**Hand-over after the visit to the university robotics laboratory**

The laboratory trains learned gaits and writes its own control software. It needs a running biped: two six-axis legs, a turning waist and a torso. Arms and a head come in a later project, so ballast must stand in for them now. Other laboratories have asked for the same machine. Count on four a year.

What they want:
- Runs at 3 m/s on dry sports turf, and on the laboratory's floor. No rain.
- 75 kg ready to run, ballast included, so that results compare with an adult's.
- Hip joints 0.7 to 0.95 m above the ground when it stands straight.
- No wider than 600 mm standing, for their doors and treadmill.
- Knees fold by at least 100°.
- One hour on a charge at an average draw of 600 W. The battery is changed beside the pitch in five minutes.
- It knows its posture at power-up, however it was left lying.
- A stop button on the machine and a stop by radio. Both cut the motion, but the computer stays on, so that the log survives.

What it must fit:
- Two 10 kg weight plates that they own: bore 28.5 mm, 332 mm across, 42 mm thick at the hub. They sit at chest height.
- Their chargers, for 16-cell lithium packs: 57.6 V nominal, 67.2 V and 4 A when charging.
- The hook of their wheeled safety gantry, from above.
- An Ethernet lead to the outside.

Price aim: €150,000 each, ex works.

Our side: we are a precision machine shop that also cuts gears. At four a year there is no money for moulds or casting patterns, and one fitter builds each machine.

---

## What a running step asks

The weight is 75 kg × 9.81 = 736 N. I take 2.5 times that on one foot in a running step: 1,840 N.

- **Hip roll.** The hips are 318 mm apart. On one leg, 736 N × 0.159 m = 117 N·m. The standing leg (about 20 kg) leans in and takes off 16, which leaves 101 N·m, or 253 in a running step.
- **Knee.** Bent 44°, the knee lies 127 mm off the line from hip to ankle: 1,840 × 0.127 = 234 N·m.
- **Ankle.** The ball of the foot is 88 mm ahead of the axis: 162 N·m. The sole's edge is 45 mm out: 83 N·m in roll.
- **Hip pitch.** A swinging leg has about 3 kg·m². At 70 rad/s² it needs 210 N·m.
- **Knee speed.** From 30° to 100° and back in 0.45 s is 311°/s on average, and about 490°/s at the peak.

## Keeping mass near the hip

| Choice | Taken | Alternative, and why it loses |
|---|---|---|
| Knee drive | 120 mm above the knee, with a link | On the knee axis it is 360 mm below the hip, not 240: 2.25 times the inertia |
| Ankle drives | Both in the shank, 97 and 209 mm below the knee, with rods | At the ankle, their inertia about the hip doubles (2 × 740² against 457² + 569²) |
| Hip pitch axes | Sloping 18° down outward | With level axes the pelvis between the drives is 61 mm wide, too narrow for the waist's 86 mm pad. Sloped, it is 103 mm wide there |
| Hip roll drive | Held at both ends | Held at the output only, its bearing takes the whole 320 N·m of hip pitch as a tilting moment |
| Reduction | Compound planetary | One plain stage with the same sun and ring gives 4:1, so 19 × 4 = 76 N·m at the knee |

Hip pitch comes first, so that its heavy drive stays on the pelvis. The pitch axis crosses the roll axis, and roll crosses yaw. Thigh and shank are 360 and 380 mm long, and the sole is 80 mm below the ankle. Roll axis to sole is 820 mm.

## Thirteen drives from two kits

The price decides here. Every diameter of drive needs its own bearing, flange, seal and retainer, so I allow two. Hip roll needs more than the small drive gives, but a third diameter would add a third kit. It gets the small kit with a 25 mm motor stack in place of 14, and wider gears. The 26 ring gears of a robot need only five broach sections.

A sun of 24 teeth drives three stepped planets. The large step (24 teeth) rolls in a fixed ring of 72, the small step in the output ring. Small steps of 18 teeth give 22:1, and 19 teeth give 26.8:1. I count on 82% efficiency.

| Axis | Needs, N·m | Motor peak × ratio × 0.82 | Rated / peak, N·m |
|---|---|---|---|
| Hip pitch | 210 | 19 × 22 → 343 | 110 / 320 |
| Knee | 234 | 19 × 22 → 343 | 110 / 320 |
| Hip roll | 101 standing, 253 running | 14.7 × 26.8 → 323, limited by the driver | 106 / 260 |
| Ankle pitch | 162 | 8.3 × 26.8 → 182, × 1.5 from two drives | 90 / 270 |
| Ankle roll | 83 | 182 | 60 / 180 |
| Hip yaw | 25: a bent shank of about 0.5 kg·m² × 50 rad/s² | 8.3 × 22 → 150 | 50 / 150 |
| Waist | 15: plates of about 0.6 kg·m² × 25 rad/s² | 150 | 50 / 150 |

The ankle figures hold with the foot square; the rods' leverage changes with its angle. Each drive reads two absolute encoders, one on the rotor and one on the output, so every joint knows its angle at power-up.

## The knee's parallelogram

Crank and shank lug are both 50 mm long, and the link is as long as the distance between the axes, 120.4 mm. Torque therefore passes 1:1 over the whole 0 to 120°. At both ends the crank stands 30° from the link's line, where the pull is 320 / (0.05 × sin 30°) = 12.8 kN. A 12 mm pin in double shear then sees 12,800 / (2 × 113) = 57 MPa. Bending governs: 6,400 N × 7.25 mm / 170 mm³ = 273 MPa, which a hardened pin bears. The link's needle bearings have still to be checked against the 12.8 kN, and must grow if they fall short. Two 10 mm thigh plates hold the crank and the knee on both sides.

## The ankle's rods

Each crank is 66 mm long: 180 / 0.066 = 2.7 kN in a rod that stands square to it. I sized the joints for 3 kN, which is too little: folded to 23° against its crank, a rod would take 180 / (0.066 × sin 23°) = 7 kN. Either the drivers limit the torque by angle, or rod ends and studs must grow. Both rods pull on a bar behind the ankle. Together they pitch the foot, against each other they roll it. A cross with needle bearings carries the foot.

## Materials and processes at four a year

| Pieces | Material | Process | What it asks of the shape |
|---|---|---|---|
| Drive housings, carriers, hubs, flanges | 7075-T6 | turned, then milled | round seats |
| Suns, planets, output rings | 16MnCr5 | turned, hobbed or broached, case-hardened, ground | planets in two pieces, so that the hob can run out |
| Fixed rings | 42CrMo4 | turned, broached, hardened, ground | teeth right through |
| Pelvis, hip forks, thigh plates, shanks, cranks | 7075-T6 | milled from solid | cutter radii in the corners |
| Knee shafts, heel bars, ankle crosses | 42CrMo4, pre-hardened | turned or milled | no hardening afterwards |
| Ankle rods | 304 tube | sawn, tapped | plain lengths |
| Ballast bar | 7075-T6 | sawn, ends turned | a stock diameter |
| Torso floor, shelves, lid, sides | 6061-T6 | milled from plate | pockets |
| Torso panels, hatch | 5052-H32 | laser-cut | flat |
| Covers, guards, shoes, battery cradle | PA12 | printed in nylon powder | thin shells, no draft |
| Soles | natural rubber | laser-cut sheet | flat |

Printing serves the price too: a mould for one handed thigh cover would make four pieces a year.

A steel ballast bar would weigh 308 cm³ × (7.85 − 2.81) g/cm³ = 1.6 kg more. Aluminium bears the plates easily: in a running step each one pulls with 10 kg × 9.81 × 2.5 = 245 N, 38 mm outside the torso's wall. That is 9.3 N·m, or 4 MPa in the bar.

Bought parts include the frameless motors, bearings, encoders, seals, rod ends, battery, computer, contactor and inertial unit.

## Power, stop and cables

The pack holds 57.6 V × 12.6 Ah = 726 Wh. A contactor feeds the drives. The computer's supply branches off ahead of it, so a stop leaves the computer on.

One bus for each leg runs from driver to driver, and passes through the 13 mm tubes of the hip pitch and hip yaw drives. It bears 30 A without end, or 1.7 kW. Both legs' buses cross the waist in one slack loop behind it.

## One fitter's order of work

1. Build the drives on the bench, but fill the roll housing only after its saddle and the yaw drive are screwed on.
2. Bolt the waist and hip pitch drives to the pelvis, then the forks.
3. Set the roll and yaw drives into each fork. Plug in the roll drive while it is open, then close it with cap, bearing and rear arm.
4. Build the thighs without their inner plates, and on the bench the shanks with their own drives. Join them through the knee linkage, then fit the inner plates and the thigh covers.
5. Build the torso on its shelves and slide in the ballast bar, then fit panels, battery and plates.

For service, the battery slides out through a front hatch on four screws.

## Check against the brief

| Target | Verdict |
|---|---|
| 3 m/s on turf and the laboratory's floor | Not at 78.4 kg, where hip roll lacks 6 N·m; at 75 kg to be tested on both, as it has only 7 to spare on an assumed load, and needs a stronger driver if that is short; the knee reaches 600°/s against about 490 |
| 75 kg | Missed by estimate: the pieces add up to about 78.4 kg; to be weighed |
| Hips at 0.7 to 0.95 m | Met: 0.82 m |
| 600 mm wide | Met: 500 mm, over the ballast bar |
| Knee 100° | Met: 120° |
| One hour at 600 W | Met on capacity: 726 / 600 = 1.2 h; the draw is to be tested |
| Battery change in five minutes | To be tested |
| Posture at power-up | Met: absolute encoders on all thirteen outputs |
| Two stops, computer stays on | Computer: met, its supply lies ahead of the contactor. Motion: open. Button and radio relay both cut the contactor's coil, but the legs still sink, and one welded contactor defeats both stops. A second one in series must be added; the model lacks it |
| Plates, charger, hook, Ethernet | Met but for the hook: 28 mm bar, 67.2 V 4 A socket, data socket in the lid. For the hook there is a sling on two eyes; rope, eyes and lid must be worked out for a falling robot and the rope's slant |
| Dry turf | To be tested: the gear rooms are sealed, but the needle bearings at knee and ankle are open to dust, and must get seals if it wears them. Vented covers rule out rain |
| €150,000 | Not costed: parts and hours must be added up before release; two drive kits, shared broaches and printed covers serve it |

Another weak spot is unsolved:
- The hip yaw's single output bearing takes pitch and roll torque together: √(320² + 260²) = 412 N·m of tilt. It is a full-complement bearing, and must be proved on a rig. Before that, its static rating must be compared with 2 × 412 / 0.088 = 9.4 kN plus the leg's thrust. If it falls short, the yaw output needs a bigger bearing or a second one.

## 3.4 kilograms too heavy, and limp after a stop

- At 78.4 kg, hip roll needs 106 N·m standing and 266 in a running step, against 106 and 260. Standing on one leg then uses up the whole rating, so it is limited in time, and the gait must spare that axis. The whole milled frame, from torso to shanks, must lose 3.4 kg, and its strength has to be worked out again. The model that follows doesn't have this yet.
- There are no brakes. After a stop the robot folds, so it is hung from the gantry for risky trials. When the power is cut, each driver shorts its motor's windings through its three lower transistors, so that the legs sink slowly. Its own capacitors hold these on. How slowly the legs sink, and whether the capacitors last until the robot is down, has to be tested. If it drops too fast, hip pitch and knee need brakes. As the robot can still topple, it must hang from the gantry whenever someone stands within its reach.

The test of the shorted windings holds up the robot's release, and so does the weight, as hip roll cannot bear a running step before it is off. The knee link's bearings, the ankle's joints, the yaw bearing, the sling and the second contactor hold it up too.

design.py (build123d, millimetres) builds the pieces and their assembly, and ends with product, the parts list, where each made piece names the folder of its shop programs. Its other words: bodies: what moves as one, the first standing still; joins: how the copies of a body hold; joints: a tree, each at 0 in the pose drawn; loops: pins that close a linkage; couples: gears, screws, belts and cables; order: each copy with the way it comes from, and how far; show: about six seconds of the product at work; yearly: how many are made in a year; spec: the ratings, loads, sizes and flows of such a product; drives: what moves each axis; balances: it walks, flies, swims or balances; harnesses: wires and cables with their ends, holds and runs, cut to length; tolerances: datums, sizes and fits that matter, by piece. Part 1 of 4:

FILE: design.py
"""Running biped: two six-axis legs, a turning waist and a ballasted torso, on thirteen planetary drives."""

import math
from collections import defaultdict
from types import SimpleNamespace

from build123d import *


# Each link is drawn with x forward, y to the left and z up; handed pieces are drawn for the left leg.
# A drive is drawn along z: its housing begins at 0, the output lies below and the driver board above.

UP, DOWN, AHEAD, BEHIND, LEFT = (0, 0, 1), (0, 0, -1), (1, 0, 0), (-1, 0, 0), (0, 1, 0)

# ---- skeleton
CANT = 18  # the hip pitch axes slope down outward
HIP_REACH = 167  # pelvis centre to roll axis, along the pitch axis
WAIST_Z = 68  # pelvis centre to waist flange
YAW_Z = -151  # roll axis to yaw flange
KNEE_DRIVE = (0, -240)  # x, z in the thigh
KNEE = (-10, -360)
UPPER_DRIVE, LOWER_DRIVE = (14, -97), (14, -209)  # x, z in the shank
ANKLE = (14, -380)
SOLE_Z = -80

HEADING, LEAN, BANK = -75, 11, -23
PELVIS_Z = 829.2
WAIST_TURN = 10
POSE = {
    "left": dict(pitch=-24, roll=25, yaw=12, knee=67, ankle=8, tilt=0),
    "right": dict(pitch=-29, roll=13, yaw=5, knee=102, ankle=-19, tilt=0),
}
WAIST_RANGE, PITCH_RANGE, YAW_RANGE = (-45, 45), (-100, 90), (-45, 45)
ROLL_IN, ROLL_OUT = 25, 45
KNEE_RANGE = (0, 120)
ANKLE_RANGE, TILT_RANGE = (-50, 45), (-30, 30)

# ---- fits and fasteners
PLAY = 0.04  # comes off every spigot
TIGHT = 0.02  # comes off the hole of a pressed pin, and goes on the hole that it slides into
GRIP = 0.04  # interference of needle cups, link pins and cable tubes in aluminium
PRESS = 0.01  # a ball bearing's interference, on its journal and in its seat
BOND = 0.06  # glue line, on the diameter
LEAD = 0.5  # lead-in chamfer
CLEARANCE = {3: 3.4, 4: 4.5, 5: 5.5, 6: 6.6, 8: 9}
THREAD_PITCH = {3: 0.5, 4: 0.7, 5: 0.8, 6: 1, 8: 1.25, 10: 1.5, 12: 1.75}
CAP_HEAD = {3: 5.5, 4: 7, 5: 8.5, 6: 10, 8: 13}
CAP_KEY = {3: 2.5, 4: 3, 5: 4, 6: 5, 8: 6}
LOW_KEY = {3: 2, 4: 2.5, 5: 3, 6: 4}

# ---- drives: compound planetary gearing with three central gears
# Each gear room takes 6 g (small) to 12 g (large) of EP gear grease, NLGI 1. The output bearing's seals close it in front;
# behind, a lip seal on the carrier, the carrier's sealed bearing and the long gap between cable tube and sun do.
SUN, WHEEL = 24, 24  # teeth of the sun and of a planet's large step
FIXED_RING = SUN + 2 * WHEEL
PLANETS, RIBS, RIB_R = 3, 12, 4.5
BACKLASH = 0.06
RING_ADDENDUM = 0.8  # modules; shortened, to clear the planets' roots
SHAFT_D, SHAFT_BORE = 20, 16
TUBE_D, TUBE_BORE, TUBE_SEAT = 15, 13, 6  # cable guide inside the sun, and its depth in the flange
PLANET_PIN_D = 6
ROTOR_KEY, KEY_SUNK = (3, 8), 1  # DIN 6885 A: width and length; the seat is shallow, as the shaft is hollow
PLANET_FLOAT, POST_SPIGOT = 0.2, (9, 1)  # lid to planets; diameter and depth of a carrier post in the lid
PLANET_NEEDLES = (6, 10, 9)  # HK0609: bore, outside, width
PLANET_BORE = PLANET_NEEDLES[1] - PRESS  # N6
# A planet's wheel is centred on a ground seat of its pinion's hub, and a round-flanked spline beside the seat carries the torque:
# 29 N m (large), 25 (roll), 17 (ankle) and 14 (small) at a drive's peak, or 70 to 110 MPa on hardened flanks, if three quarters of them bear.
PLANET_SEAT_L, HUB_RELIEF, BROACH_RELIEF = 3, 0.5, 0.2  # under the seat's diameter: the spline fits on its flanks, and its tips are free
FLUTE_R, FLUTE_DEPTH = 1.6, 1.4
ROTOR_BEARING = (20, 27, 4)  # 6704
ROTOR_SEAT, ROTOR_LIP = ROTOR_BEARING[1] - PRESS, 25
ROLLER_W = 8  # width of the crossed-roller bearings
FLANGE_SPIGOT, RETAINER_T, RIM_T, END_TURNS = 2, 4, 2.5, 3.5
NIP = 0.2  # between the flange's spigot and the output ring, so that the screws clamp the inner race
GEAR_WALL, SEAL_W = 3.5, 4
BOARD_D, BOARD_HOLE, BOARD_T = 92, 16, 1.6
BOARD_SCREW_R, BOARD_SCREWS = 32, (60, 180, 300)
LEAD_SLOT = (6, 30)  # for the motor's leads, on the drive's +x side
LEAD_PADS_R, LEAD_PITCH, BUS_VOLTS = 41.5, 6, 57.6
BUS_SOCKETS, SOCKET_R, BUS_CONTACTS = (124, 236), 40, 3  # contacts a pole
TAIL_RELIEF = 1  # pockets under the board's live through-hole joints
# Two nonius rings face their chips on the board's underside: bore, outside, and the radius of the chip's middle
ROTOR_ENCODER, OUTPUT_ENCODER = (30, 45, 18.5), (TUBE_D, 29, 11.25)
ENCODER_CHIP, ENCODER_GAP, ENCODER_ROOM = 0.9, 0.4, 2.5
ENCODER_FACE = RIM_T - ENCODER_CHIP - ENCODER_GAP


def drive_size(name, stack, module, pinion, faces, stage=None, **sizes):
    """One size of drive, with the stations along its axis.

    kit: the size whose bearing, flange, seal and carrier lid it takes; stage: the name of its pinions and output ring, if these are its own;
    spline: diameter of the planet wheel's seat, and number of flutes.
    """
    step = 4 + faces[0]
    end = step + faces[1]
    ring = SUN + WHEEL + pinion
    ratio = round((1 + FIXED_RING / SUN) / (1 - FIXED_RING * pinion / (ring * WHEEL)), 1)  # 22 with a pinion of 18 teeth, 26.8 with 19
    return SimpleNamespace(name=name, stage=stage or name, module=module, pinion=pinion, ring=ring, ratio=ratio, orbit=module * (SUN + WHEEL) / 2, start=4, step=step, end=end,
                           stack=(end + 8, end + 8 + stack), length=end + stack + 14, **sizes)


SMALL_KIT = dict(kit="Small", module=1, roller=(80, 96), stator=(76, 96), seal=(60, 70), body_d=104, rib_circle=53, rib_blend=5.5,
                 retainer_d=112, retainer_circle=51.5, flange_t=7, ring_screw=3, ring_circle=37.2,
                 out_screw=5, out_circle=30, out_count=6, out_dowels=(0, 120, 240), pilot_d=20)
LARGE_KIT = dict(kit="Large", module=1.25, roller=(100, 116), stator=(110, 132), seal=(75, 85), body_d=138, rib_circle=71, rib_blend=7.5,
                 retainer_d=131, retainer_circle=61.2, flange_t=9, ring_screw=4, ring_circle=46.4,
                 out_screw=6, out_circle=34, out_count=8, out_dowels=(45, 135, 225, 315), pilot_d=20)
# Small: waist, hip yaw. Ankle: the small drive, geared lower. Roll: standing on one leg asks about 100 N m of it, and its driver limits the peak.
# Large: hip pitch, knee. The ratings count on 82% from the gearing.
SMALL = drive_size("Small", 14, pinion=18, faces=(10, 8), pin=26, spline=(15.2, 8), cup_end=72, rated=50, peak=150, speed=690, amps=12, **SMALL_KIT)
ANKLE_DRIVE = drive_size("Small", 14, pinion=19, faces=(10, 8), stage="Ankle", pin=SMALL.pin, spline=SMALL.spline, rated=60, peak=180, speed=610, amps=SMALL.amps, **SMALL_KIT)
ROLL = drive_size("Roll", 25, pinion=19, faces=(15, 11), pin=35, spline=(16, 8), cup_end=85, rated=106, peak=260, speed=565, amps=20, **SMALL_KIT)
LARGE = drive_size("Large", 16, pinion=18, faces=(13, 10), pin=32, spline=(19, 12), rated=110, peak=320, speed=600, amps=20, **LARGE_KIT)
RING_SCREWS = 12
RING_DOWEL, LINK_DOWEL = (5, 8, 5.5), (5, 10, 6)  # diameter, length, and depth to which they are pressed home in fixed ring and flange
FLANGE_DOWEL_REACH = 7  # behind the flange, into the output ring
NOSE_D, NOSE_L = 132, 22  # the large housing's pilot
PILOT_H = 2
CRANK_CIRCLE, CRANK_DOWEL_CIRCLE = 15, 16  # six M5 screws hold an ankle crank

# ---- pelvis and hip
FORK_REACH = 68  # roll axis to pitch flange
PITCH_FRONT = HIP_REACH - FORK_REACH - LARGE.flange_t  # along the pitch axis
PITCH_BACK = PITCH_FRONT - LARGE.length - RIM_T
PITCH_CLOCK = 120  # a pitch drive's leads, from the top
PELVIS_R, PELVIS_BORE_R, PELVIS_FLOOR, PELVIS_CEILING, PELVIS_BACK = 78, 63, -57, 40, -77
PELVIS_CENTRE = -PITCH_BACK * math.sin(math.radians(CANT))
PELVIS_PAD_SCREWS = [(-20, 0), (20, 0)]
PELVIS_SLOTS, PLUG_Z, PLUG_SUNK = (2, -17, -36), 30, 20
IMU_Z, IMU_SCREWS = 22, [(-17, 22), (17, 22)]
GLAND, PELVIS_GLAND_Z, FLOOR_GLAND_X = (16, 1.5), -7, -76  # M16 x 1.5: the legs' cable loops from the torso's floor to the pelvis's back
ROLL_FRONT = 35  # x of the roll housing's front
CAP_T, HIP_CAP_SCREWS = 4, [(0, 18), (0, -18)]
ROLL_BACK = ROLL_FRONT - ROLL.cup_end - CAP_T
ARM_FRONT, ARM_REAR, ARM_T, REAR_ARM_T = ROLL_FRONT + SMALL.flange_t, ROLL_BACK - 1, 12, 11
FORK_HALF = 45
FORK_SCREWS = [(y, s * z) for y, z in ((-61, 38), (-60.5, 26)) for s in (1, -1)]
FORK_DOWELS, FORK_DOWEL = [(-52, 38.5), (-52, -38.5)], (6, 20, 9)
HIP_BEARING, TRUNNION_BORE = (35, 55, 10), 28  # 6907; a bus plug passes the bore
BRIDGE_HIGH = 8  # the cable bridge over a hip pitch driver
DUCT_ANGLE, DUCT_R, DUCT_D = 38, 68, 18  # from straight down; from the roll axis
HIP_COVER_BACK, DUCT_X = ROLL_BACK - 31, ROLL_BACK - 17
HIP_COVER_SCREWS = [(42, 0), (-7, 41.5), (-7, -41.5)]
SADDLE_TOP, SADDLE_T = -64, 8
SADDLE_SCREWS = [(x, y) for x in (-6, 26) for y in (-15, 15)]
SADDLE_DOWELS = [(10, -15), (10, 15)]

# ---- thigh and knee
PLATE_IN, PLATE_OUT = 26, 36  # faces of the thigh plates
THIGH_R, THIGH_TIP_R, HEAD_T = 81, 29, 8
PLATE_TOP = YAW_Z - HEAD_T
HEAD_SCREWS = [(s * x, z) for x, z in ((47, -172), (58, -194)) for s in (1, -1)]
KNEE_CLOCK = 90  # the knee drive's leads point up
KNEE_TIES = ((116, 270), (275, 278))  # tie mounts on its back: angle from the axis, and the cable's heading
KNEE_FRONT = PLATE_OUT - NOSE_L
CRANK_FACE = KNEE_FRONT - LARGE.flange_t
KNEE_LEVER, LUG_ANGLE = 50, 55  # crank and shank lug of the parallelogram
LINK_Y, LINK_W, LINK_GAP, LINK_PIN = -9.25, 12, 0.25, 12
LINK_SLOT = (LINK_Y - LINK_W / 2 - LINK_GAP, LINK_Y + LINK_W / 2 + LINK_GAP)
CHEEK_T = 7.5
KNEE_NEEDLES, CRANK_NEEDLES, LINK_NEEDLES = (35, 42, 12), (25, 32, 12), (12, 18, 12)  # HK3512, HK2512, HN1212; the link pulls up to 13 kN
KNEE_RING, CRANK_RING = (30, 35, 13), (20, 25, 12.5)  # their inner rings
KNEE_WASHER, KNEE_END_PLAY = (35.1, 50, 0.95), 0.25  # one on each side of the outer thigh plate; the inner plate floats on its needles
CRANK_WASHER = (8.4, 24, 2)  # clamps the crank's inner ring

# ---- shank, ankle and foot
SHANK_HALF, SHANK_R, FORK_GAP = SMALL.length / 2, 58, 15
UPPER_CLOCK, LOWER_CLOCK, CABLE_NOTCH = 22, 128, 79
SHIN_TIES, SHIN_HALF = (-26, -36), 22
LOW_TIE_Z, TIE_W, TIE_T = -304, 3.6, 1
LOWER_SHIFT = 9  # the lower drive sits that far outward, so that the long rod runs close to the shank over its cover
# The rods follow the foot into all four corners of its pitch and roll ranges, and no crank reaches a dead centre.
ANKLE_LEVER, UPPER_REST, LOWER_REST = 66, -22, -37  # the cranks, and their slopes with the foot square
PITCH_LEVERAGE, ROLL_LEVERAGE, ANKLE_SPEED = 1.5, 1, 690  # torque at the foot from both drives, over one drive's, with the foot square
HEEL, HEEL_Y = (-58, 12), 52  # rod ends at the foot
CRANK_HUB_R, CRANK_HUB_T, CRANK_TIP_R, CRANK_CHEEK = 21, 8, 10, 4
CRANK_FOLD, CRANK_SPACER = 23, 6  # the least angle between a crank and its rod; room under the short rod's eye, for it to lean inward
EYE_PIN, EYE_BALL, EYE_W, EYE_RIM = 8, 16, 12, (22, 9)  # the rod end in a crank's fork: ISO 12240-4 series K
HEEL_BAR_D, HEEL_BORE, HEEL_WALL = 16, 19, 5.5
POST_HALF, POST_NECK_HALF = 13, 11  # at the heel bar, and at the cross
HEEL_FLAT = 0.5  # on the bar's collar, to clock it by
HEEL_SEAT = HEEL_BORE + GRIP  # ground
THRUST_WASHER = (10.1, 18, 1)
WASHER_ROOM = THRUST_WASHER[2] + 0.1
BALL_D, STUD_RIM, STUD_REACH, ROD_D, ROD_START = 20, (27, 8), 13, 10, 26
STUD_D, STUD_L, EYE_SHANK, EYE_REACH = 10, 12, 8, 42  # a rod carries up to 3 kN
STUD_SLOPE = 2  # the rods lean inward, so the studs slope down outward to keep their eyes within their swing
ANKLE_NEEDLES, CROSS_HALF, CUP_SUNK, CROSS_PIN_SUNK = (10, 14, 10), 22, 1, 12  # HK1010
PIN_PASSAGE = ANKLE_NEEDLES[0] + 0.2  # through the post, for the cross's rear pin
SHANK_HOLES = [(6, -343), (6, -357), (33, -343), (30, -357)]
FOOT_HEEL, FOOT_BALL, FOOT_TOE, FOOT_HALF, FOOT_TOP, TOE_RISE, SOLE_T = -105, 88, 145, 46, -38, 16, 3
BRACKET_Z, FOOT_PLATE_T = -44, 8
BRACKET_SCREWS = [(x, y) for x in (-36, 0, 32) for y in (-18, 18)]
SHOE_SCREWS = [(x, y) for x in (-80, -18, 70) for y in (-22, 22)]

# ---- torso, from the waist flange
TORSO_D, TORSO_W, TORSO_TOP, PANEL_T = 186, 236, 464, 1.5
FLOOR_PILOT = 2  # the waist drive is let into the floor
FLOOR_Z, FLOOR_T, WALL_T, DECK_T = SMALL.flange_t + SMALL.cup_end - FLOOR_PILOT, 10, 8, 6
EDGE_ROW, LID_RAIL = 6, (13, 12)  # side screws from the top and bottom edge; width and height of the rails that take them
SHELVES = (153, 334)
SIDE_SCREWS_X, PANEL_SCREWS_Y = (-78, -26, 26, 78), (-72, -24, 24, 72)
PANEL_SCREWS_Z = (125, 180, 235, 290, 345, 400, 445)
BAR_Z, BAR_D, BAR_L = 384, 28, 500
WEIGHT_D, WEIGHT_T, WEIGHT_HUB, COLLAR = 332, 36, (120, 6), (45, 16)
BUMPER_SCREWS = [(y, z) for y in (-96, 96) for z in (FLOOR_Z + EDGE_ROW, SHELVES[0] + DECK_T / 2)]
TRIM_SCREWS = [(86, -103), (86, 103)]
BATTERY, BATTERY_X, CRADLE_T = (76, 168, 140), 52.5, 4
BATTERY_Z = SHELVES[0] + DECK_T + CRADLE_T
BATTERY_PLUG = (10, 30, BATTERY[2] + 10)  # its socket's mouth, on top of the pack, where a hand reaches it through the hatch
HATCH_HALF, HATCH_TOP, HATCH_CORNER = 93, SHELVES[1] - 3, 20
HATCH_SCREWS = [(s * 88.5, z) for s in (1, -1) for z in (200, 270)]
CRADLE_SCREWS = [(s * 99, z) for s in (1, -1) for z in (180, 240, 300)]
RESISTOR_SCREWS = [(y, z) for y in (-50, 50) for z in (397, 445)]
INSERT = (3, 4, 6)  # heat-set, M3
BATTERY_SCREWS = [(BATTERY_X + x, y) for x in (-28, 28) for y in (-55, 55)]  # the computer takes the same pattern
POWER_BOARD, POWER_BOARD_AT, SPACER_H = (56, 160), (-61, 26), 5
POWER_BOARD_SCREWS = [(x, y) for x in (-23.5, 23.5) for y in (-75, -4, 75)]
BUS_OUTLETS, OUTLET_X, FUSE_X = {"right": 8, "waist": 28, "left": 48}, 2, -17.8  # along and across the power board
CONTACTOR_AT, CONTACTOR_SCREWS = (-45, -76), [(-72, -76), (-18, -76)]
HANDLE_X, HANDLE_SPAN, HANDLE_HIGH, HANDLE_D = 36, 56, 50, 10
STOP_AT, AERIAL_AT, AERIAL_L = (-45, 0), (50, 84), 90
RECEIVER_SCREWS = [(AERIAL_AT[0] + x, AERIAL_AT[1] - 20) for x in (-18, 18)]
COMPUTER, COMPUTER_PORT, DATA_PORT = (72, 140, 42), (-24, 70, 22), (-36, -45, 12)  # a port in each end, and one in its back
BRIDGE_X, BRIDGE_SCREWS, BRIDGE_BARS = -5.5, (8, 85), (19, *(POWER_BOARD_AT[1] + y for y in BUS_OUTLETS.values()))
FLOOR_WEB, WALL_WEB, PANEL_THREAD = 3, 2.5, 16
SIDE_FITTINGS = {"Main switch": (-25, 120), "Charging socket": (-60, 120)}  # x, z in the left side
DATA_SOCKET_AT = (-55, -60)  # in the lid
EYES = [(10, -80), (10, 80)]

# ---- cable clips: (place of the bore over its face, direction of the screw from it)
CLIP_BORE, CLIP_HIGH, TALL_CLIP_HIGH, CLIP_FOOT = 7, 7, 10.5, 10


# ================================================================ features that many pieces share

def polar(radius, angle, centre=(0, 0)):
    return centre[0] + radius * math.cos(math.radians(angle)), centre[1] + radius * math.sin(math.radians(angle))


def ring_of(radius, count, start=0, centre=(0, 0)):
    return [polar(radius, start + 360 * k / count, centre) for k in range(count)]


def at_angles(radius, angles, centre=(0, 0)):
    return [polar(radius, angle, centre) for angle in angles]


def facing(point, way):
    """A place on a face, with z pointing out of the metal."""
    return Location(Plane(origin=point, z_dir=way))


def on_z(z, points, way=1):
    return [facing((x, y, z), (0, 0, way)) for x, y in points]


def on_y(y, points, way=1):
    return [facing((x, y, z), (0, way, 0)) for x, z in points]


def on_x(x, points, way=1):
    return [facing((x, y, z), (way, 0, 0)) for y, z in points]


def side_plane(y):
    """Sketch plane for x and z; it extrudes toward -y."""
    return Plane.XZ.offset(-y)


def half_section(points):
    """Sketch for a revolve about z, from (diameter, z) or (diameter, z, chamfer)."""
    with BuildSketch(mode=Mode.PRIVATE) as section:
        Polygon(*[(p[0] / 2, p[1]) for p in points], align=None)
        for d, z, size in (p for p in points if len(p) == 3):
            chamfer(section.vertices().sort_by_distance((d / 2, z, 0))[0], size)
    return Plane.XZ * section.sketch


def outline(points):
    """A flat face from corners (x, y) or (x, y, radius), given anticlockwise."""
    with BuildSketch(mode=Mode.PRIVATE) as shape:
        Polygon(*[p[:2] for p in points], align=None)
        for x, y, radius in (p for p in points if len(p) == 3):
            fillet(shape.vertices().sort_by_distance((x, y, 0))[0], radius)
    return shape.sketch


def teardrop(a, radius_a, b, radius_b):
    """A flat face: two circles and the tangents between them."""
    way = math.degrees(math.atan2(b[1] - a[1], b[0] - a[0]))
    spread = math.degrees(math.acos((radius_a - radius_b) / math.dist(a, b)))
    with BuildSketch(mode=Mode.PRIVATE) as shape:
        with BuildLine():
            back = ThreePointArc(*at_angles(radius_a, (way + spread, way + 180, way - spread), a))
            tip = ThreePointArc(*at_angles(radius_b, (way - spread, way, way + spread), b))
            Line(back @ 1, tip @ 0)
            Line(tip @ 1, back @ 0)
        make_face()
    return shape.sketch


def inside_corners(sketch):
    """The sharp inside corners of a sketch, where a cutter leaves its radius."""
    face = sketch.faces()[0]
    metal = lambda v: sum(face.is_inside((*polar(0.2, 7 + 15 * k, (v.X, v.Y)), 0)) for k in range(24))
    return [v for v in sketch.vertices() if metal(v) > 13]


def drilled(places, profile):
    """Cuts a round hole at each place; profile: (diameter, depth) from the mouth inward."""
    with BuildPart(mode=Mode.PRIVATE) as tool:
        revolve(half_section([(0, 0), *[(d, -depth) for d, depth in profile], (0, -profile[-1][1])]))
    with Locations(*places):
        add(tool.part, mode=Mode.SUBTRACT)


def plain_holes(places, d, depth):
    drilled(places, [(d, 0), (d, depth)])


def tapped_holes(places, size, depth):
    plain_holes(places, size, depth)


def clearance_holes(places, size, depth):
    plain_holes(places, CLEARANCE[size], depth)


def counterbores(places, size, sunk, depth):
    head = CAP_HEAD[size] + 1
    drilled(places, [(head, 0), (head, sunk), (CLEARANCE[size], sunk), (CLEARANCE[size], depth)])


def countersinks(places, size, depth):
    head = 2.24 * size  # ISO 10642
    drilled(places, [(head, 0), (CLEARANCE[size], (head - CLEARANCE[size]) / 2), (CLEARANCE[size], depth)])


def seats(places, d, depth, lead=LEAD):
    """Reamed or bored seats with a lead-in."""
    drilled(places, [(d + 2 * lead, 0), (d, lead), (d, depth)])


def bearing_seat(bearing, lip, depth):
    """Profile of a ball bearing's seat, with a lip behind it."""
    _, outside, width = bearing
    seat = outside - PRESS
    return [(seat + 2 * LEAD, 0), (seat, LEAD), (seat, width), (outside - 2 * lip, width), (outside - 2 * lip, depth)]


def keyseat(shaft, z, width, length):
    """Cuts a closed seat into the +x side of a shaft."""
    extrude(key_outline(width, length).moved(Pos(shaft / 2 - KEY_SUNK, 0, z)), width, mode=Mode.SUBTRACT)


def keyway_reach(shaft, width):
    return shaft / 2 - KEY_SUNK + width + 0.1


def keyway(shaft, width, top):
    Box(keyway_reach(shaft, width), width, top, align=(Align.MIN, Align.CENTER, Align.MIN), mode=Mode.SUBTRACT)


def key_outline(width, length):
    with BuildSketch(mode=Mode.PRIVATE) as shape:
        SlotOverall(length, width, rotation=90)
    return Plane.YZ * shape.sketch


def gear_outline(module, teeth, tip, root, thinning):
    """Involute teeth of 20 degrees, one of them on +x; tip and root are in modules from the pitch circle."""
    pitch_r = module * teeth / 2
    base_r, tip_r, root_r = pitch_r * math.cos(math.radians(20)), pitch_r + tip * module, pitch_r - root * module
    roll = lambda r: math.tan(math.acos(base_r / r)) - math.acos(base_r / r)
    half = lambda r: math.degrees((math.pi * module / 2 - thinning) / (2 * pitch_r) + roll(pitch_r) - roll(max(r, base_r)))
    foot_r, edges = max(base_r, root_r), []
    for k in range(teeth):
        point = lambda r, side, tooth=k: polar(r, 360 * tooth / teeth + side * half(r))
        for side in (-1, 1):
            edges.append(Edge.make_three_point_arc(*(point(r, side) for r in (foot_r, (foot_r + tip_r) / 2, tip_r))))
            if root_r < foot_r:
                edges.append(Edge.make_line(point(root_r, side), point(foot_r, side)))
        edges.append(Edge.make_line(point(tip_r, -1), point(tip_r, 1)))
        edges.append(Edge.make_line(point(root_r, 1), point(root_r, -1, k + 1)))
    face = Face(Wire(edges))
    return face if face.normal_at().Z > 0 else -face


def outer_teeth(size, teeth):
    return gear_outline(size.module, teeth, 1, 1.25, BACKLASH)


def inner_teeth(size, teeth):
    """The broach's section: what it takes out of a ring gear."""
    return gear_outline(size.module, teeth, 1.25, RING_ADDENDUM, -BACKLASH)


def mirrored(part):
    """The right-hand twin of a left-hand piece."""
    with BuildPart() as twin:
        mirror(part, Plane.XZ)
    return twin.part


# ================================================================ standard parts

def revolved(points):
    with BuildPart() as piece:
        revolve(half_section(points))
    return piece.part


def sleeve(bore, outside, width):
    return revolved([(bore, 0), (outside, 0), (outside, width), (bore, width)])


def socket_screw(head, d, length, key, top, depth):
    with BuildPart() as screw:
        revolve(half_section([(0, -length), (d, -length, 0.1 * d), *head, (0, top)]))
        with BuildSketch(Plane.XY.offset(top)):
            RegularPolygon(key / 2, 6, major_radius=False)
        extrude(amount=-depth, mode=Mode.SUBTRACT)
    return screw.part


def make_cap_screw(d, length):
    return socket_screw([(d, 0), (CAP_HEAD[d], 0), (CAP_HEAD[d], d)], d, length, CAP_KEY[d], d, 0.55 * d)


def make_countersunk_screw(d, length):
    return socket_screw([(d, -0.62 * d), (2.24 * d, 0)], d, length, LOW_KEY[d], 0, 0.44 * d)


def make_button_screw(d, length):
    head = [(d, 0), (1.9 * d, 0), (1.9 * d, 0.1 * d), (1.5 * d, 0.35 * d), (0.9 * d, 0.55 * d)]
    return socket_screw(head, d, length, LOW_KEY[d], 0.55 * d, 0.35 * d)


def make_dowel(d, length):
    lead = min(0.16 * d, 0.7)
    return revolved([(0, 0), (d, 0, lead), (d, length, lead), (0, length)])


def make_pull_dowel(d, length):
    """Tapped, so that it can be drawn out of a blind hole."""
    tap = d / 2 + 1
    return revolved([(0, 0), (d, 0, 0.7), (d, length, 0.3), (tap, length), (tap, length - d), (0, length - d)])


def make_insert(bore, outside, length):
    return revolved([(bore, -length), (outside, -length), (outside, 0), (bore, 0)])


def make_key(width, length):
    with BuildPart() as key:
        extrude(key_outline(width, length), width)
    return key.part


# A rolling bearing is drawn as plain rings, without balls, rollers and seals

def make_needle_bearing(bore, outside, width):
    return sleeve(bore + 0.03, outside, width)


def make_inner_race(bore, outside, width):
    return sleeve(bore, (bore + outside) / 2 - 0.05, width)


def make_outer_race(bore, outside, width):
    return sleeve((bore + outside) / 2 + 0.05, outside, width)


def make_lip_seal(shaft, seat):
    """Drawn with its lip as it lies on the shaft"""
    lip, outside = shaft + 0.02, seat + GRIP
    return revolved([(lip, 0.8), (shaft + 3, 0), (outside, 0), (outside, SEAL_W, 0.4), (shaft + 4, SEAL_W), (lip, 1.4)])


# ================================================================ the drive: small, large, and a longer, slower small one for hip roll

CUP_SCREWS = (60, 90, 120, 240, 270, 300)  # ribs that join cup and housing
CUP_NOTCH = (4.3, 13, 4.5)  # for their heads: reach inward from the screw, width and depth
MOUNT_SCREWS = (0, 30, 150, 180, 210, 330)  # ribs that carry the next piece
LARGE_MOUNT, LARGE_LID, LARGE_DOWELS = range(30, 360, 60), range(0, 360, 120), (180, 300)
ANKLE_LID, ANKLE_COVER_SCREWS = range(60, 360, 120), range(30, 360, 60)


def ring_dowels(size):
    return ring_of(size.roller[1] / 2 - 5.5, 6)


def flange_dowels(size):
    return ring_of(size.ring_circle, 4, 180 / RING_SCREWS)


def link_dowels(size):
    return at_angles(CRANK_DOWEL_CIRCLE if size is ANKLE_DRIVE else size.out_circle, size.out_dowels)


def lead_radius(size):
    return sum(size.stator) / 4 - 1.5


def housing_bore(size):
    """Seats of output bearing, fixed ring and stator, and of the seal in the wall between them."""
    seat, seal, stator, wall = size.roller[1], size.seal[1], size.stator[1] + BOND, size.end + GEAR_WALL
    return [(seat + 2 * LEAD, 0), (seat, LEAD), (seat, size.end), (seat - 20, size.end), (seat - 20, size.end + 0.5),
            (seal + 0.6, size.end + 0.5), (seal, size.end + 0.8), (seal, wall),
            (size.stator[1] - 2, wall), (size.stator[1] - 2, size.stack[0]), (stator, size.stack[0]),
            (stator, size.length - LEAD), (stator + 2 * LEAD, size.length)]


def drive_seats(size, place=Location()):
    """Cuts all that a drive needs into the piece that houses it."""
    drilled([place * Rot(180, 0, 0)], housing_bore(size))
    d, length, sunk = RING_DOWEL
    plain_holes([place * p for p in on_z(size.end, ring_dowels(size), -1)], d + TIGHT, length - sunk + 0.1)
    tapped_holes([place * p for p in on_z(0, ring_of(size.retainer_circle, RIBS), -1)], 3, 8)


def ribbed(size):
    """Section of a housing: a thin barrel with a rib for each screw."""
    with BuildSketch(mode=Mode.PRIVATE) as section:
        Circle(size.body_d / 2)
        with PolarLocations(size.rib_circle, RIBS):
            Circle(RIB_R)
        fillet(inside_corners(section), size.rib_blend)
    return section.sketch


def make_small_housing():
    with BuildPart() as housing:
        extrude(ribbed(SMALL), SMALL.length)
        drive_seats(SMALL)
        tapped_holes(on_z(SMALL.length, at_angles(SMALL.rib_circle, CUP_SCREWS)), 4, 10)
    return housing.part


def make_large_housing():
    with BuildPart() as housing:
        extrude(Pos(0, 0, NOSE_L) * ribbed(LARGE), LARGE.length - NOSE_L)
        revolve(half_section([(0, 0), (NOSE_D - PLAY, 0, LEAD), (NOSE_D - PLAY, NOSE_L), (0, NOSE_L)]))
        drive_seats(LARGE)
        clearance_holes(on_z(LARGE.length, at_angles(LARGE.rib_circle, LARGE_MOUNT)), 5, LARGE.length - NOSE_L)
        tapped_holes(on_z(LARGE.length, at_angles(LARGE.rib_circle, LARGE_LID)), 3, 8)
        tapped_holes(on_z(NOSE_L, at_angles(LARGE.rib_circle, LARGE_LID), -1), 3, 8)  # for the guard ring
        plain_holes(on_z(LARGE.length, at_angles(LARGE.rib_circle, LARGE_DOWELS)), 4 + TIGHT, 6)
    return housing.part


def end_shield(size, top):
    """What all rear housings share: spigot, rotor bearing seats, the recesses of encoders and board, bosses, the leads' slot."""
    back, seat, width, boss = size.length, ROTOR_SEAT, ROTOR_BEARING[2], ROTOR_BEARING[1] + 6
    spigot, pad = size.stator[1], 2 * BOARD_SCREW_R + 8
    revolve(half_section([(0, back - 13), (boss, back - 13, LEAD), (boss, back - 5), (pad, back - 5), (pad, back - 1.5),
                          (spigot, back - 1.5, 0.3), (spigot, back), (0, back)]))
    seats(on_z(top, [(0, 0)]), spigot - 2, top - back - 0.5, 0.3)
    with BuildPart(mode=Mode.PRIVATE) as bosses:
        with Locations(*on_z(back, at_angles(BOARD_SCREW_R, BOARD_SCREWS))):
            Cylinder(3.5, RIM_T, align=(Align.CENTER, Align.CENTER, Align.MIN))
    add(bosses.part)
    plain_holes(on_z(back + 0.5, [(0, 0)]), ROTOR_ENCODER[1] + 2, ENCODER_ROOM + 0.5)
    drilled(on_z(back - ENCODER_ROOM, [(0, 0)]), [(seat + 0.6, 0), (seat, 0.3), (seat, 0.5 + width), (ROTOR_LIP, 0.5 + width), (ROTOR_LIP, 13)])
    seats(on_z(back - 13, [(0, 0)], -1), seat, width, 0.3)
    tapped_holes(on_z(back + RIM_T, at_angles(BOARD_SCREW_R, BOARD_SCREWS)), 3, RIM_T + 5)
    x, reach, radius = lead_radius(size), (LEAD_SLOT[1] - LEAD_SLOT[0]) / 2, LEAD_SLOT[0] / 2
    extrude(Pos(0, 0, back - 5) * teardrop((x, -reach), radius, (x, reach), radius), 6, mode=Mode.SUBTRACT)
    with BuildSketch(mode=Mode.PRIVATE) as reliefs:
        for angle, distance in [*((angle, SOCKET_R) for angle in BUS_SOCKETS), (0, LEAD_PADS_R)]:
            with Locations(Location(polar(distance, angle), angle + 90)):
                SlotOverall(*LEAD_SLOT[::-1])
    extrude(Pos(0, 0, back + 0.5) * reliefs.sketch, -TAIL_RELIEF, mode=Mode.SUBTRACT)


def rear_cup(size):
    """Rear housing of the waist, roll and yaw drives: it carries the ribs on past the driver board."""
    height, (reach, width, depth) = size.cup_end - size.length, CUP_NOTCH
    with BuildPart() as cup:
        extrude(Pos(0, 0, size.length) * ribbed(size), height)
        end_shield(size, size.cup_end)
        with BuildSketch(Plane.XY.offset(size.cup_end)):
            with Locations(*[Location(polar(size.rib_circle - reach, angle), angle) for angle in CUP_SCREWS]):
                RectangleRounded(width, width, 3.5, align=(Align.MIN, Align.CENTER))
        extrude(amount=-depth, mode=Mode.SUBTRACT)
        clearance_holes(on_z(size.cup_end, at_angles(size.rib_circle, CUP_SCREWS)), 4, height)
        tapped_holes(on_z(size.cup_end, at_angles(size.rib_circle, MOUNT_SCREWS)), 4, 11)
    return cup.part


def make_large_rear_housing():
    top = LARGE.length + RIM_T
    with BuildPart() as lid:
        extrude(Pos(0, 0, LARGE.length) * ribbed(LARGE), RIM_T)
        end_shield(LARGE, top)
        clearance_holes(on_z(top, at_angles(LARGE.rib_circle, LARGE_MOUNT)), 5, RIM_T)
        countersinks(on_z(top, at_angles(LARGE.rib_circle, LARGE_LID)), 3, RIM_T)
        clearance_holes(on_z(top, at_angles(LARGE.rib_circle, LARGE_DOWELS)), 4, RIM_T)
    return lid.part


def make_ankle_rear_housing():
    top = SMALL.length + RIM_T
    with BuildPart() as lid:
        with BuildSketch(Plane.XY.offset(SMALL.length)):
            Circle(SMALL.retainer_d / 2 - 0.3)
        extrude(amount=RIM_T)
        end_shield(SMALL, top)
        clearance_holes(on_z(top, at_angles(SMALL.retainer_circle, ANKLE_COVER_SCREWS)), 3, RIM_T)
        countersinks(on_z(top, at_angles(SMALL.retainer_circle, ANKLE_LID)), 3, RIM_T)
    return lid.part


def retainer(size):
    """Clamps the output bearing's outer race and the fixed ring into the housing; its rim is relieved, so that it bears on the race alone."""
    bore, land, relief = size.roller[1] - 6, size.roller[1], 0.3
    with BuildPart() as ring:
        revolve(half_section([(bore, -RETAINER_T), (size.retainer_d, -RETAINER_T, 0.3), (size.retainer_d, -relief), (land, -relief), (land, 0), (bore, 0)]))
        countersinks(on_z(-RETAINER_T, ring_of(size.retainer_circle, RIBS), -1), 3, RETAINER_T)
    return ring.part


def output_screws(size):
    return ring_of(size.out_circle, size.out_count, 180 / size.out_count)


def output_flange(size, screws, dowels):
    """Clamps the inner race against the output ring; the next link sits on its pilot, and dowels carry the torque on both sides."""
    seat, face, bore, mouth = size.roller[0], -size.flange_t, TUBE_D - GRIP, size.pilot_d - 2.5
    recess, pilot, spigot = size.module * size.ring, size.pilot_d - PLAY, FLANGE_SPIGOT - NIP
    with BuildPart() as flange:
        revolve(half_section([(TUBE_BORE, face + 0.7), (TUBE_BORE + 1.5, face - 1), (mouth, face - PILOT_H),  # a bell mouth for the cable
                              (pilot, face - PILOT_H, LEAD), (pilot, face), (seat + 6, face, LEAD), (seat + 6, 0), (seat, 0), (seat, spigot, 0.3),
                              (recess, spigot), (recess, 0), (bore, 0, 0.3), (bore, -TUBE_SEAT), (TUBE_BORE, -TUBE_SEAT)]))
        counterbores(on_z(face, ring_of(size.ring_circle, RING_SCREWS), -1), size.ring_screw, size.ring_screw + 0.2, size.flange_t + spigot)
        plain_holes(on_z(face, flange_dowels(size), -1), size.ring_screw - TIGHT, size.flange_t + spigot)
        tapped_holes(on_z(face, screws, -1), size.out_screw, size.flange_t)
        plain_holes(on_z(face, dowels, -1), LINK_DOWEL[0] - TIGHT, LINK_DOWEL[2])
    return flange.part


def output_ring(size):
    seat, back = size.roller[0], size.step - 0.5
    with BuildPart() as ring:
        revolve(half_section([(0, FLANGE_SPIGOT), (seat, FLANGE_SPIGOT, 0.3), (seat, ROLLER_W), (seat + 5, ROLLER_W), (seat + 5, back, LEAD), (0, back)]))
        extrude(inner_teeth(size, size.ring), back, mode=Mode.SUBTRACT)
        tapped_holes(on_z(FLANGE_SPIGOT, ring_of(size.ring_circle, RING_SCREWS), -1), size.ring_screw, back - FLANGE_SPIGOT)
        plain_holes(on_z(FLANGE_SPIGOT, flange_dowels(size), -1), size.ring_screw + TIGHT, FLANGE_DOWEL_REACH - FLANGE_SPIGOT + 0.6)
    return ring.part


def fixed_ring(size):
    """Six hardened dowels take its torque; its rim backs the output bearing."""
    outside, rim = size.roller[1] - PLAY, size.roller[1] - 6
    with BuildPart() as ring:
        revolve(half_section([(0, size.step), (rim, size.step), (rim, ROLLER_W), (outside, ROLLER_W, 0.3), (outside, size.end, LEAD), (0, size.end)]))
        extrude(inner_teeth(size, FIXED_RING), size.end, mode=Mode.SUBTRACT)
        plain_holes(on_z(size.end, ring_dowels(size)), RING_DOWEL[0] - PRESS, RING_DOWEL[2])
    return ring.part


def rotor_key_z(size):
    return size.end + 10.25


def sun_gear(size):
    """Sun and hollow rotor shaft in one."""
    collar, journal, tail = SHAFT_D + 1.4, SHAFT_D + PRESS, size.length - 1
    with BuildPart() as sun:
        extrude(Pos(0, 0, size.step) * outer_teeth(size, SUN), size.end - size.step)
        revolve(half_section([(0, size.end), (collar, size.end), (collar, size.end + 0.5), (journal, size.end + 0.5), (journal, tail, 0.3), (0, tail)]))
        plain_holes(on_z(tail, [(0, 0)]), SHAFT_BORE, tail - size.step)
        keyseat(SHAFT_D, rotor_key_z(size), *ROTOR_KEY)
    return sun.part


def planet_spline(size, relief):
    """Section of a pinion's hub, and of the broach for its wheel; the wheel's teeth are a multiple of the flutes, so it goes on any way round."""
    seat, flutes = size.spline
    with BuildSketch(mode=Mode.PRIVATE) as section:
        Circle((seat - relief) / 2)
        with PolarLocations(seat / 2 - FLUTE_DEPTH + FLUTE_R, flutes):
            Circle(FLUTE_R, mode=Mode.SUBTRACT)
        fillet(section.vertices(), 0.5)
    return section.sketch


def planet_pinion(size):
    """The planet's small step, with the splined hub that the large step is pressed on; the hub lies under the teeth's roots, so the hob runs past it."""
    seat, shoulder = size.spline[0] + TIGHT, size.step + PLANET_SEAT_L
    with BuildPart() as pinion:
        extrude(Pos(0, 0, size.start) * outer_teeth(size, size.pinion), size.step - size.start)
        revolve(half_section([(0, size.step), (seat, size.step), (seat, shoulder), (0, shoulder)]))
        extrude(Pos(0, 0, shoulder) * planet_spline(size, HUB_RELIEF), size.end - shoulder)
        plain_holes(on_z(size.end, [(0, 0)]), PLANET_BORE, size.end - size.start)
    return pinion.part


WHEEL_SEAT_L = PLANET_SEAT_L + 0.2  # the wheel stops on the pinion's teeth, not on the end of its seat


def planet_wheel(size):
    with BuildPart() as wheel:
        extrude(Pos(0, 0, size.step) * outer_teeth(size, WHEEL), size.end - size.step)
        seats(on_z(size.step, [(0, 0)], -1), size.spline[0], WHEEL_SEAT_L, 0.3)
        extrude(planet_spline(size, BROACH_RELIEF), size.end, mode=Mode.SUBTRACT)
    return wheel.part


def carrier_posts(size):
    return ring_of(size.orbit - 1, PLANETS, 180 / PLANETS)


def carrier(size):
    """The gear room's seal runs on its rim."""
    front, seat, width = size.end + 0.5, ROTOR_SEAT, ROTOR_BEARING[2]
    tip = size.start - PLANET_FLOAT - POST_SPIGOT[1]
    with BuildPart() as cage:
        revolve(half_section([(0, front), (size.seal[0], front), (size.seal[0], front + width + 1, LEAD), (0, front + width + 1)]))
        with BuildSketch(Plane.XY.offset(front)):
            with Locations(*carrier_posts(size)):
                Circle(6.5)
        extrude(amount=size.start - front)
        with BuildSketch(Plane.XY.offset(size.start)):
            with Locations(*carrier_posts(size)):
                Circle((POST_SPIGOT[0] - PLAY) / 2)
        extrude(amount=tip - size.start)
        drilled(on_z(front, [(0, 0)], -1), [(seat + 0.6, 0), (seat, 0.3), (seat, width), (ROTOR_LIP, width), (ROTOR_LIP, width + 1)])
        plain_holes(on_z(front, ring_of(size.orbit, PLANETS), -1), PLANET_PIN_D - TIGHT, width + 1)
        tapped_holes(on_z(tip, carrier_posts(size), -1), 3, 10)
    return cage.part


def carrier_lid(size):
    """It holds the pins' front ends, and passes their side load into the posts' spigots."""
    back = size.start - PLANET_FLOAT
    with BuildPart() as lid:
        with BuildSketch(Plane.XY.offset(0.5)):
            Circle(size.orbit + 6.5)
            Circle(size.orbit - 8, mode=Mode.SUBTRACT)
        extrude(amount=back - 0.5)
        plain_holes(on_z(0.5, ring_of(size.orbit, PLANETS), -1), PLANET_PIN_D + TIGHT, back)
        plain_holes(on_z(back, carrier_posts(size)), *POST_SPIGOT)
        countersinks(on_z(0.5, carrier_posts(size), -1), 3, back)
    return lid.part


def magnet_bore(size):
    return size.stator[0] - 10


def rotor_hub(size):
    """Pressed and keyed on the sun shaft, between the carrier's bearing and the rotor's; the magnet ring is bonded on its rim."""
    rim, (front, back), bore = magnet_bore(size) - BOND, size.stack, SHAFT_D - 0.05
    first, last, lip, boss = size.end + 4.5, size.length - 13, SHAFT_D + 2.6, SHAFT_D + 8
    with BuildPart() as hub:
        revolve(half_section([(bore, first, 0.3), (lip, first), (lip, front - 1.5), (rim + 3, front - 1.5), (rim + 3, front), (rim, front),
                              (rim, back, LEAD), (rim - 4, back), (rim - 4, front + 1.5), (boss, front + 1.5), (boss, last - 1),
                              (lip, last - 1), (lip, last), (bore, last)]))
        plain_holes(on_z(front + 1.5, ring_of(round((rim + boss - 4) / 4), 6)), min(round((rim - boss) / 2) - 9, 24), 3)
        keyway(SHAFT_D, ROTOR_KEY[0], last)
    return hub.part


def cable_tube(size):
    """Pressed into the output flange: it keeps wires and dirt off the spinning sun, and brings the joint's angle back to the board."""
    front, back = -TUBE_SEAT, size.length + RIM_T + BOARD_T + 0.5
    with BuildPart() as tube:
        revolve(half_section([(TUBE_BORE, front), (TUBE_D, front, 0.2), (TUBE_D, back, 0.2), (TUBE_BORE, back, 0.6)]))
    return tube.part


def make_rotor_encoder():
    """Its dished hub stops on the rear bearing's inner race; z = 0 is the housing's back."""
    (inside, outside, _), bore, web = ROTOR_ENCODER, SHAFT_D + BOND, 0.5 - ENCODER_ROOM
    return revolved([(bore, web - 1), (bore + 2.6, web - 1), (bore + 2.6, web), (outside, web), (outside, ENCODER_FACE),
                     (inside, ENCODER_FACE), (inside, web + 1), (bore, web + 1)])


def make_output_encoder():
    bore, outside, _ = OUTPUT_ENCODER
    return revolved([(bore + BOND, -0.5), (outside, -0.5), (outside, ENCODER_FACE), (bore + BOND, ENCODER_FACE)])


def make_stator(size):
    (bore, outside), (front, back) = size.stator, size.stack
    return revolved([(bore, front), (bore + 2, front), (bore + 2, front - END_TURNS, 1), (outside - 4, front - END_TURNS, 1), (outside - 4, front),
                     (outside, front), (outside, back), (outside - 4, back), (outside - 4, back + END_TURNS, 1), (bore + 2, back + END_TURNS, 1),
                     (bore + 2, back), (bore, back)])


def make_magnet_ring(size):
    return sleeve(magnet_bore(size), size.stator[0] - 1, size.stack[1] - size.stack[0])


def make_rear_cup():
    return rear_cup(SMALL)


def make_roll_rear_cup():
    return rear_cup(ROLL)


def make_small_output_flange():
    return output_flange(SMALL, output_screws(SMALL), link_dowels(SMALL))


FLANGE_NOTCH = (22, 11, 2)  # reach, width and depth: room for the hip's cable to bend into the fork's groove


def make_large_output_flange():
    reach, width, depth = FLANGE_NOTCH
    with BuildPart() as flange:
        add(output_flange(LARGE, output_screws(LARGE), link_dowels(LARGE)))
        with BuildSketch(Plane.XY.offset(depth - LARGE.flange_t)):
            with Locations((width / 4 - reach / 2, 0)):
                SlotOverall(reach + width / 2, width)
        extrude(amount=-depth - PILOT_H, mode=Mode.SUBTRACT)
    return flange.part


def make_ankle_output_flange():
    return output_flange(ANKLE_DRIVE, ring_of(CRANK_CIRCLE, 6, 30), link_dowels(ANKLE_DRIVE))


def make_small_bearing_retainer():
    return retainer(SMALL)


def make_large_bearing_retainer():
    return retainer(LARGE)


def make_small_output_ring_gear():
    return output_ring(SMALL)


def make_ankle_output_ring_gear():
    return output_ring(ANKLE_DRIVE)


def make_roll_output_ring_gear():
    return output_ring(ROLL)


def make_large_output_ring_gear():
    return output_ring(LARGE)


def make_small_fixed_ring_gear():
    return fixed_ring(SMALL)


def make_roll_fixed_ring_gear():
    return fixed_ring(ROLL)


def make_large_fixed_ring_gear():
    return fixed_ring(LARGE)


def make_small_sun_gear():
    return sun_gear(SMALL)


def make_roll_sun_gear():
    return sun_gear(ROLL)


def make_large_sun_gear():
    return sun_gear(LARGE)


def make_small_planet_pinion():
    return planet_pinion(SMALL)


def make_ankle_planet_pinion():
    return planet_pinion(ANKLE_DRIVE)


def make_roll_planet_pinion():
    return planet_pinion(ROLL)


def make_large_planet_pinion():
    return planet_pinion(LARGE)


def make_small_planet_wheel():
    return planet_wheel(SMALL)


def make_roll_planet_wheel():
    return planet_wheel(ROLL)


def make_large_planet_wheel():
    return planet_wheel(LARGE)


def make_small_carrier():
    return carrier(SMALL)


def make_roll_carrier():
    return carrier(ROLL)


def make_large_carrier():
    return carrier(LARGE)


def make_small_carrier_lid():
    return carrier_lid(SMALL)


def make_large_carrier_lid():
    return carrier_lid(LARGE)


def make_small_rotor_hub():
    return rotor_hub(SMALL)


def make_roll_rotor_hub():
    return rotor_hub(ROLL)


def make_large_rotor_hub():
    return rotor_hub(LARGE)


def make_small_cable_tube():
    return cable_tube(SMALL)


def make_roll_cable_tube():
    return cable_tube(ROLL)


def make_large_cable_tube():
    return cable_tube(LARGE)


def make_driver_board():
    with BuildPart() as board:
        with BuildSketch():
            Circle(BOARD_D / 2)
            Circle(BOARD_HOLE / 2, mode=Mode.SUBTRACT)
            with Locations(*at_angles(BOARD_SCREW_R, BOARD_SCREWS)):
                Circle(1.6, mode=Mode.SUBTRACT)
            with Locations(*[polar(8.35, angle + turn, polar(SOCKET_R - 4.32, angle)) for angle in BUS_SOCKETS for turn in (90, -90)]):
                Circle(1.5, mode=Mode.SUBTRACT)  # pegs of the eight-way Micro-Fit sockets
            with Locations(*[(LEAD_PADS_R, k * LEAD_PITCH) for k in range(-2, 3)]):
                Circle(1.075, mode=Mode.SUBTRACT)
        extrude(amount=BOARD_T)
    return board.part


def make_thermal_pad():
    """Leads the bridge's heat into the rear housing; the board squeezes it from 2.5 to 2."""
    with BuildPart() as pad:
        extrude(outline([(24, -22, 2), (38, -22, 2), (38, 22, 2), (24, 22, 2)]), RIM_T)
    return pad.part


BRIDGE_FEET = at_angles(BOARD_SCREW_R, BOARD_SCREWS[::2])


def make_cable_bridge():
    """Stands on two of a driver's screws; the cable is tied to it, so that no twist reaches the plug"""
    with BuildPart() as bridge:
        with BuildSketch():
            with Locations(*BRIDGE_FEET):
                Circle(3.5)
        extrude(amount=BRIDGE_HIGH)
        with BuildSketch(Plane.XY.offset(BRIDGE_HIGH)):
            with Locations((BRIDGE_FEET[0][0], 0)):
                Rectangle(6, math.dist(*BRIDGE_FEET))
                RectangleRounded(9, 16, 1)
                with Locations((0, -4), (0, 4)):
                    Rectangle(4.5, 2.5, mode=Mode.SUBTRACT)
        extrude(amount=-4)
        clearance_holes(on_z(BRIDGE_HIGH, BRIDGE_FEET), 3, BRIDGE_HIGH)
    return bridge.part


# ================================================================ pelvis and hip

def frame_at(origin, x_way, z_way, clock=0):
    return Location(Plane(origin=origin, x_dir=x_way, z_dir=z_way)) * Rot(0, 0, clock)


def pitch_drive_place(side):
    return Rot(0, 0, 90 - 90 * side) * Rot(-CANT, 0, 0) * frame_at((0, PITCH_FRONT, 0), (0, 0, 1), (0, -1, 0), PITCH_CLOCK)


def across_place(centre, y, toward, clock):
    """A frame whose z runs across the leg, and whose x stands at clock degrees above forward."""
    x, z = polar(1, clock)
    return frame_at((centre[0], y, centre[1]), (x, 0, z), (0, toward, 0))


ROLL_DRIVE = frame_at((ROLL_FRONT, 0, 0), (0, 0, -1), (-1, 0, 0))
YAW_DRIVE = Pos(0, 0, YAW_Z + SMALL.flange_t)

def make_pelvis():
    """A wedge between the two pitch drives, with the waist's pad on top."""
    centre, shoulder = PELVIS_CENTRE, WAIST_Z - 8
    with BuildPart() as pelvis:
        with BuildSketch(Plane.XZ):
            with Locations((0, centre)):
                Circle(PELVIS_R)
            add(outline([(PELVIS_BACK, centre), (60, centre), (60, 36), (44, shoulder), (-50, shoulder), (PELVIS_BACK, 40)]))
            with Locations((PELVIS_BACK, shoulder)):
                Rectangle(160, 160, align=(Align.MIN, Align.MAX), mode=Mode.INTERSECT)
        extrude(amount=60, both=True)
        for side in (1, -1):
            split(bisect_by=Plane(pitch_drive_place(side)).offset(PITCH_FRONT - PITCH_BACK), keep=Keep.TOP)
        with BuildSketch(Plane.XY.offset(shoulder)):
            Circle(SMALL.roller[0] / 2 + 3)
        extrude(amount=WAIST_Z - shoulder)
        with BuildSketch(Plane.XZ) as room:  # for the two driver boards
            with Locations((0, centre)):
                Circle(PELVIS_BORE_R)
            with Locations((0, PELVIS_CEILING)):
                Rectangle(160, PELVIS_CEILING - PELVIS_FLOOR, align=(Align.CENTER, Align.MAX), mode=Mode.INTERSECT)
            corners = room.vertices().group_by(Axis.Y)
            fillet(corners[0] + corners[-1], 12)
        extrude(amount=60, both=True, mode=Mode.SUBTRACT)
        with BuildSketch(Plane.YZ):
            with Locations(*[(0, z) for z in PELVIS_SLOTS]):
                SlotOverall(30, 7)
        extrude(amount=PELVIS_R, mode=Mode.SUBTRACT)
        plain_holes(on_x(PELVIS_R, [(0, PLUG_Z)]), 24, PLUG_SUNK)  # seat of the round plug
        drilled(on_z(WAIST_Z, [(0, 0)]), [(SMALL.pilot_d + 1, 0), (SMALL.pilot_d, LEAD), (SMALL.pilot_d, WAIST_Z - PELVIS_CEILING)])
        clearance_holes(on_z(WAIST_Z, output_screws(SMALL)), 5, WAIST_Z - PELVIS_CEILING)
        plain_holes(on_z(WAIST_Z, link_dowels(SMALL)), LINK_DOWEL[0] + TIGHT, 5)
        tapped_holes(on_z(PELVIS_CENTRE - PELVIS_R, PELVIS_PAD_SCREWS, -1), 3, 12)
        tapped_holes(on_x(PELVIS_BACK, IMU_SCREWS, -1), 3, 8)
        plain_holes(on_x(PELVIS_BACK, [(0, IMU_Z)], -1), 9, 26)  # for its lead
        tapped_holes(on_x(PELVIS_BACK, [(0, PELVIS_GLAND_Z)], -1), GLAND[0], 20)
        for side in (1, -1):
            on_wedge = lambda angles: [pitch_drive_place(side) * p for p in on_z(PITCH_FRONT - PITCH_BACK, at_angles(LARGE.rib_circle, angles), -1)]
            tapped_holes(on_wedge(LARGE_MOUNT), 5, 10)
            plain_holes(on_wedge(LARGE_DOWELS), 4 - TIGHT, 6.5)
    return pelvis.part


PAD_SEAT = PELVIS_CENTRE - PELVIS_R - 1  # under the heads of the pad's screws


def make_pelvis_pad():
    """Black ribbed skid under the pelvis and both pitch housings."""
    inside, outside, end = LARGE.rib_circle + RIB_R + 0.5, 80, PITCH_FRONT - NOSE_L - 1
    with BuildPart() as pad:
        with BuildSketch(Plane.YZ.rotated((-CANT, 0, 0))):
            add(outline([(10, -outside), (42, -outside), (43, -outside - 4, 1), (49, -outside - 4, 1), (50, -outside), (end - 8, -outside),
                         (end - 7, -outside - 4, 1), (end, -outside - 4, 1), (end, -inside), (10, -inside)]))
        revolve(axis=Axis((0, 0, 0), (0, *polar(1, -CANT))))
        with Locations(*on_y(0, [(0, PELVIS_CENTRE)])):
            Cylinder(PELVIS_R + 6, 28)
            Cylinder(PELVIS_R, 28, mode=Mode.SUBTRACT)
        with Locations(pitch_drive_place(1)):
            Cylinder(inside, PITCH_FRONT - PITCH_BACK + 0.5, align=(Align.CENTER, Align.CENTER, Align.MIN), mode=Mode.SUBTRACT)
        with BuildSketch(Plane.XY.offset(-50)):
            add(outline([(-36, 0), (48, 0), (48, 50), (-36, 50)]))
        extrude(amount=-60, mode=Mode.INTERSECT)
        mirror(about=Plane.XZ)
        counterbores(on_z(PAD_SEAT - 8, PELVIS_PAD_SCREWS, -1), 3, 8, 14)
    return pad.part


def make_pelvis_plug():
    return revolved([(0, 0), (23.6, 0), (23.6, 12, 1.5), (15, 12), (14, 11), (0, 11)])


def make_guard_ring():
    """Black ring round the nose of a pitch drive; it hides the mounting screws."""
    with BuildPart() as ring:
        with BuildSketch(Plane.XZ):
            add(outline([(NOSE_D / 2 + 0.4, 5), (77.5, 5, 5), (77.5, NOSE_L), (NOSE_D / 2 + 0.4, NOSE_L)]))
        revolve()
        plain_holes(on_z(NOSE_L, at_angles(LARGE.rib_circle - 1, LARGE_MOUNT)), 12, 6)
        counterbores(on_z(0, at_angles(LARGE.rib_circle, LARGE_LID), -1), 3, NOSE_L - 4, NOSE_L)
    return ring.part


def make_hip_fork():
    """Base on the pitch flange, and the front arm that takes the roll drive's output."""
    front, hollow = ARM_FRONT + ARM_T, SMALL.rib_circle + RIB_R + 1
    with BuildPart() as fork:
        with BuildSketch(Plane.YZ.offset(ARM_REAR)):
            add(outline([(-FORK_REACH, -FORK_HALF, 2), (-42, -FORK_HALF), (-42, FORK_HALF), (-FORK_REACH, FORK_HALF, 2)]))
            Circle(hollow, mode=Mode.SUBTRACT)
        extrude(amount=ARM_FRONT - ARM_REAR)
        with BuildSketch(Plane.YZ.offset(ARM_FRONT)):
            add(outline([(-FORK_REACH, -FORK_HALF, 2), (0, -FORK_HALF), (0, FORK_HALF), (-FORK_REACH, FORK_HALF, 2)]))
            Circle(FORK_HALF)
        extrude(amount=ARM_T)
        seats(on_y(-FORK_REACH, [(0, 0)], -1), LARGE.pilot_d, 8)
        with BuildSketch(side_plane(8 - FORK_REACH)):  # cable groove, flared where the twisting cable enters it
            add(outline([(0, -7.5), (0, 7.5), (-15, 7.5, 10), (-25, 5.5, 20), (ARM_REAR, 5.5), (ARM_REAR, -5.5), (-25, -5.5, 20), (-15, -7.5, 10)]))
        extrude(amount=8, mode=Mode.SUBTRACT)
        counterbores(on_y(-42, output_screws(LARGE)), 6, FORK_REACH - 46, FORK_REACH - 42)
        plain_holes(on_y(-FORK_REACH, link_dowels(LARGE), -1), LINK_DOWEL[0] + TIGHT, 5)
        plain_holes(on_x(front, [(0, 0)]), SMALL.pilot_d, ARM_T)
        counterbores([ROLL_DRIVE * p for p in on_z(ROLL_FRONT - front, output_screws(SMALL), -1)], 5, 6, ARM_T)
        plain_holes([ROLL_DRIVE * p for p in on_z(ROLL_FRONT - front, link_dowels(ROLL), -1)], LINK_DOWEL[0] + TIGHT, ARM_T)
        tapped_holes(on_x(front, HIP_CAP_SCREWS), 3, ARM_T)
        tapped_holes(on_x(ARM_REAR, FORK_SCREWS, -1), 5, 13)
        plain_holes(on_x(ARM_REAR, FORK_DOWELS, -1), FORK_DOWEL[0] - TIGHT, FORK_DOWEL[2])
    return fork.part


def make_hip_cap():
    with BuildPart() as cap:
        revolve(half_section([(0, 0), (90, 0), (90, 2, 0.8), (76, 2), (73, 5), (40, 6), (0, 6)]))
        countersinks(on_z(6, HIP_CAP_SCREWS), 3, 6)
    return cap.part


ARM_CLIP = (-34, 0)
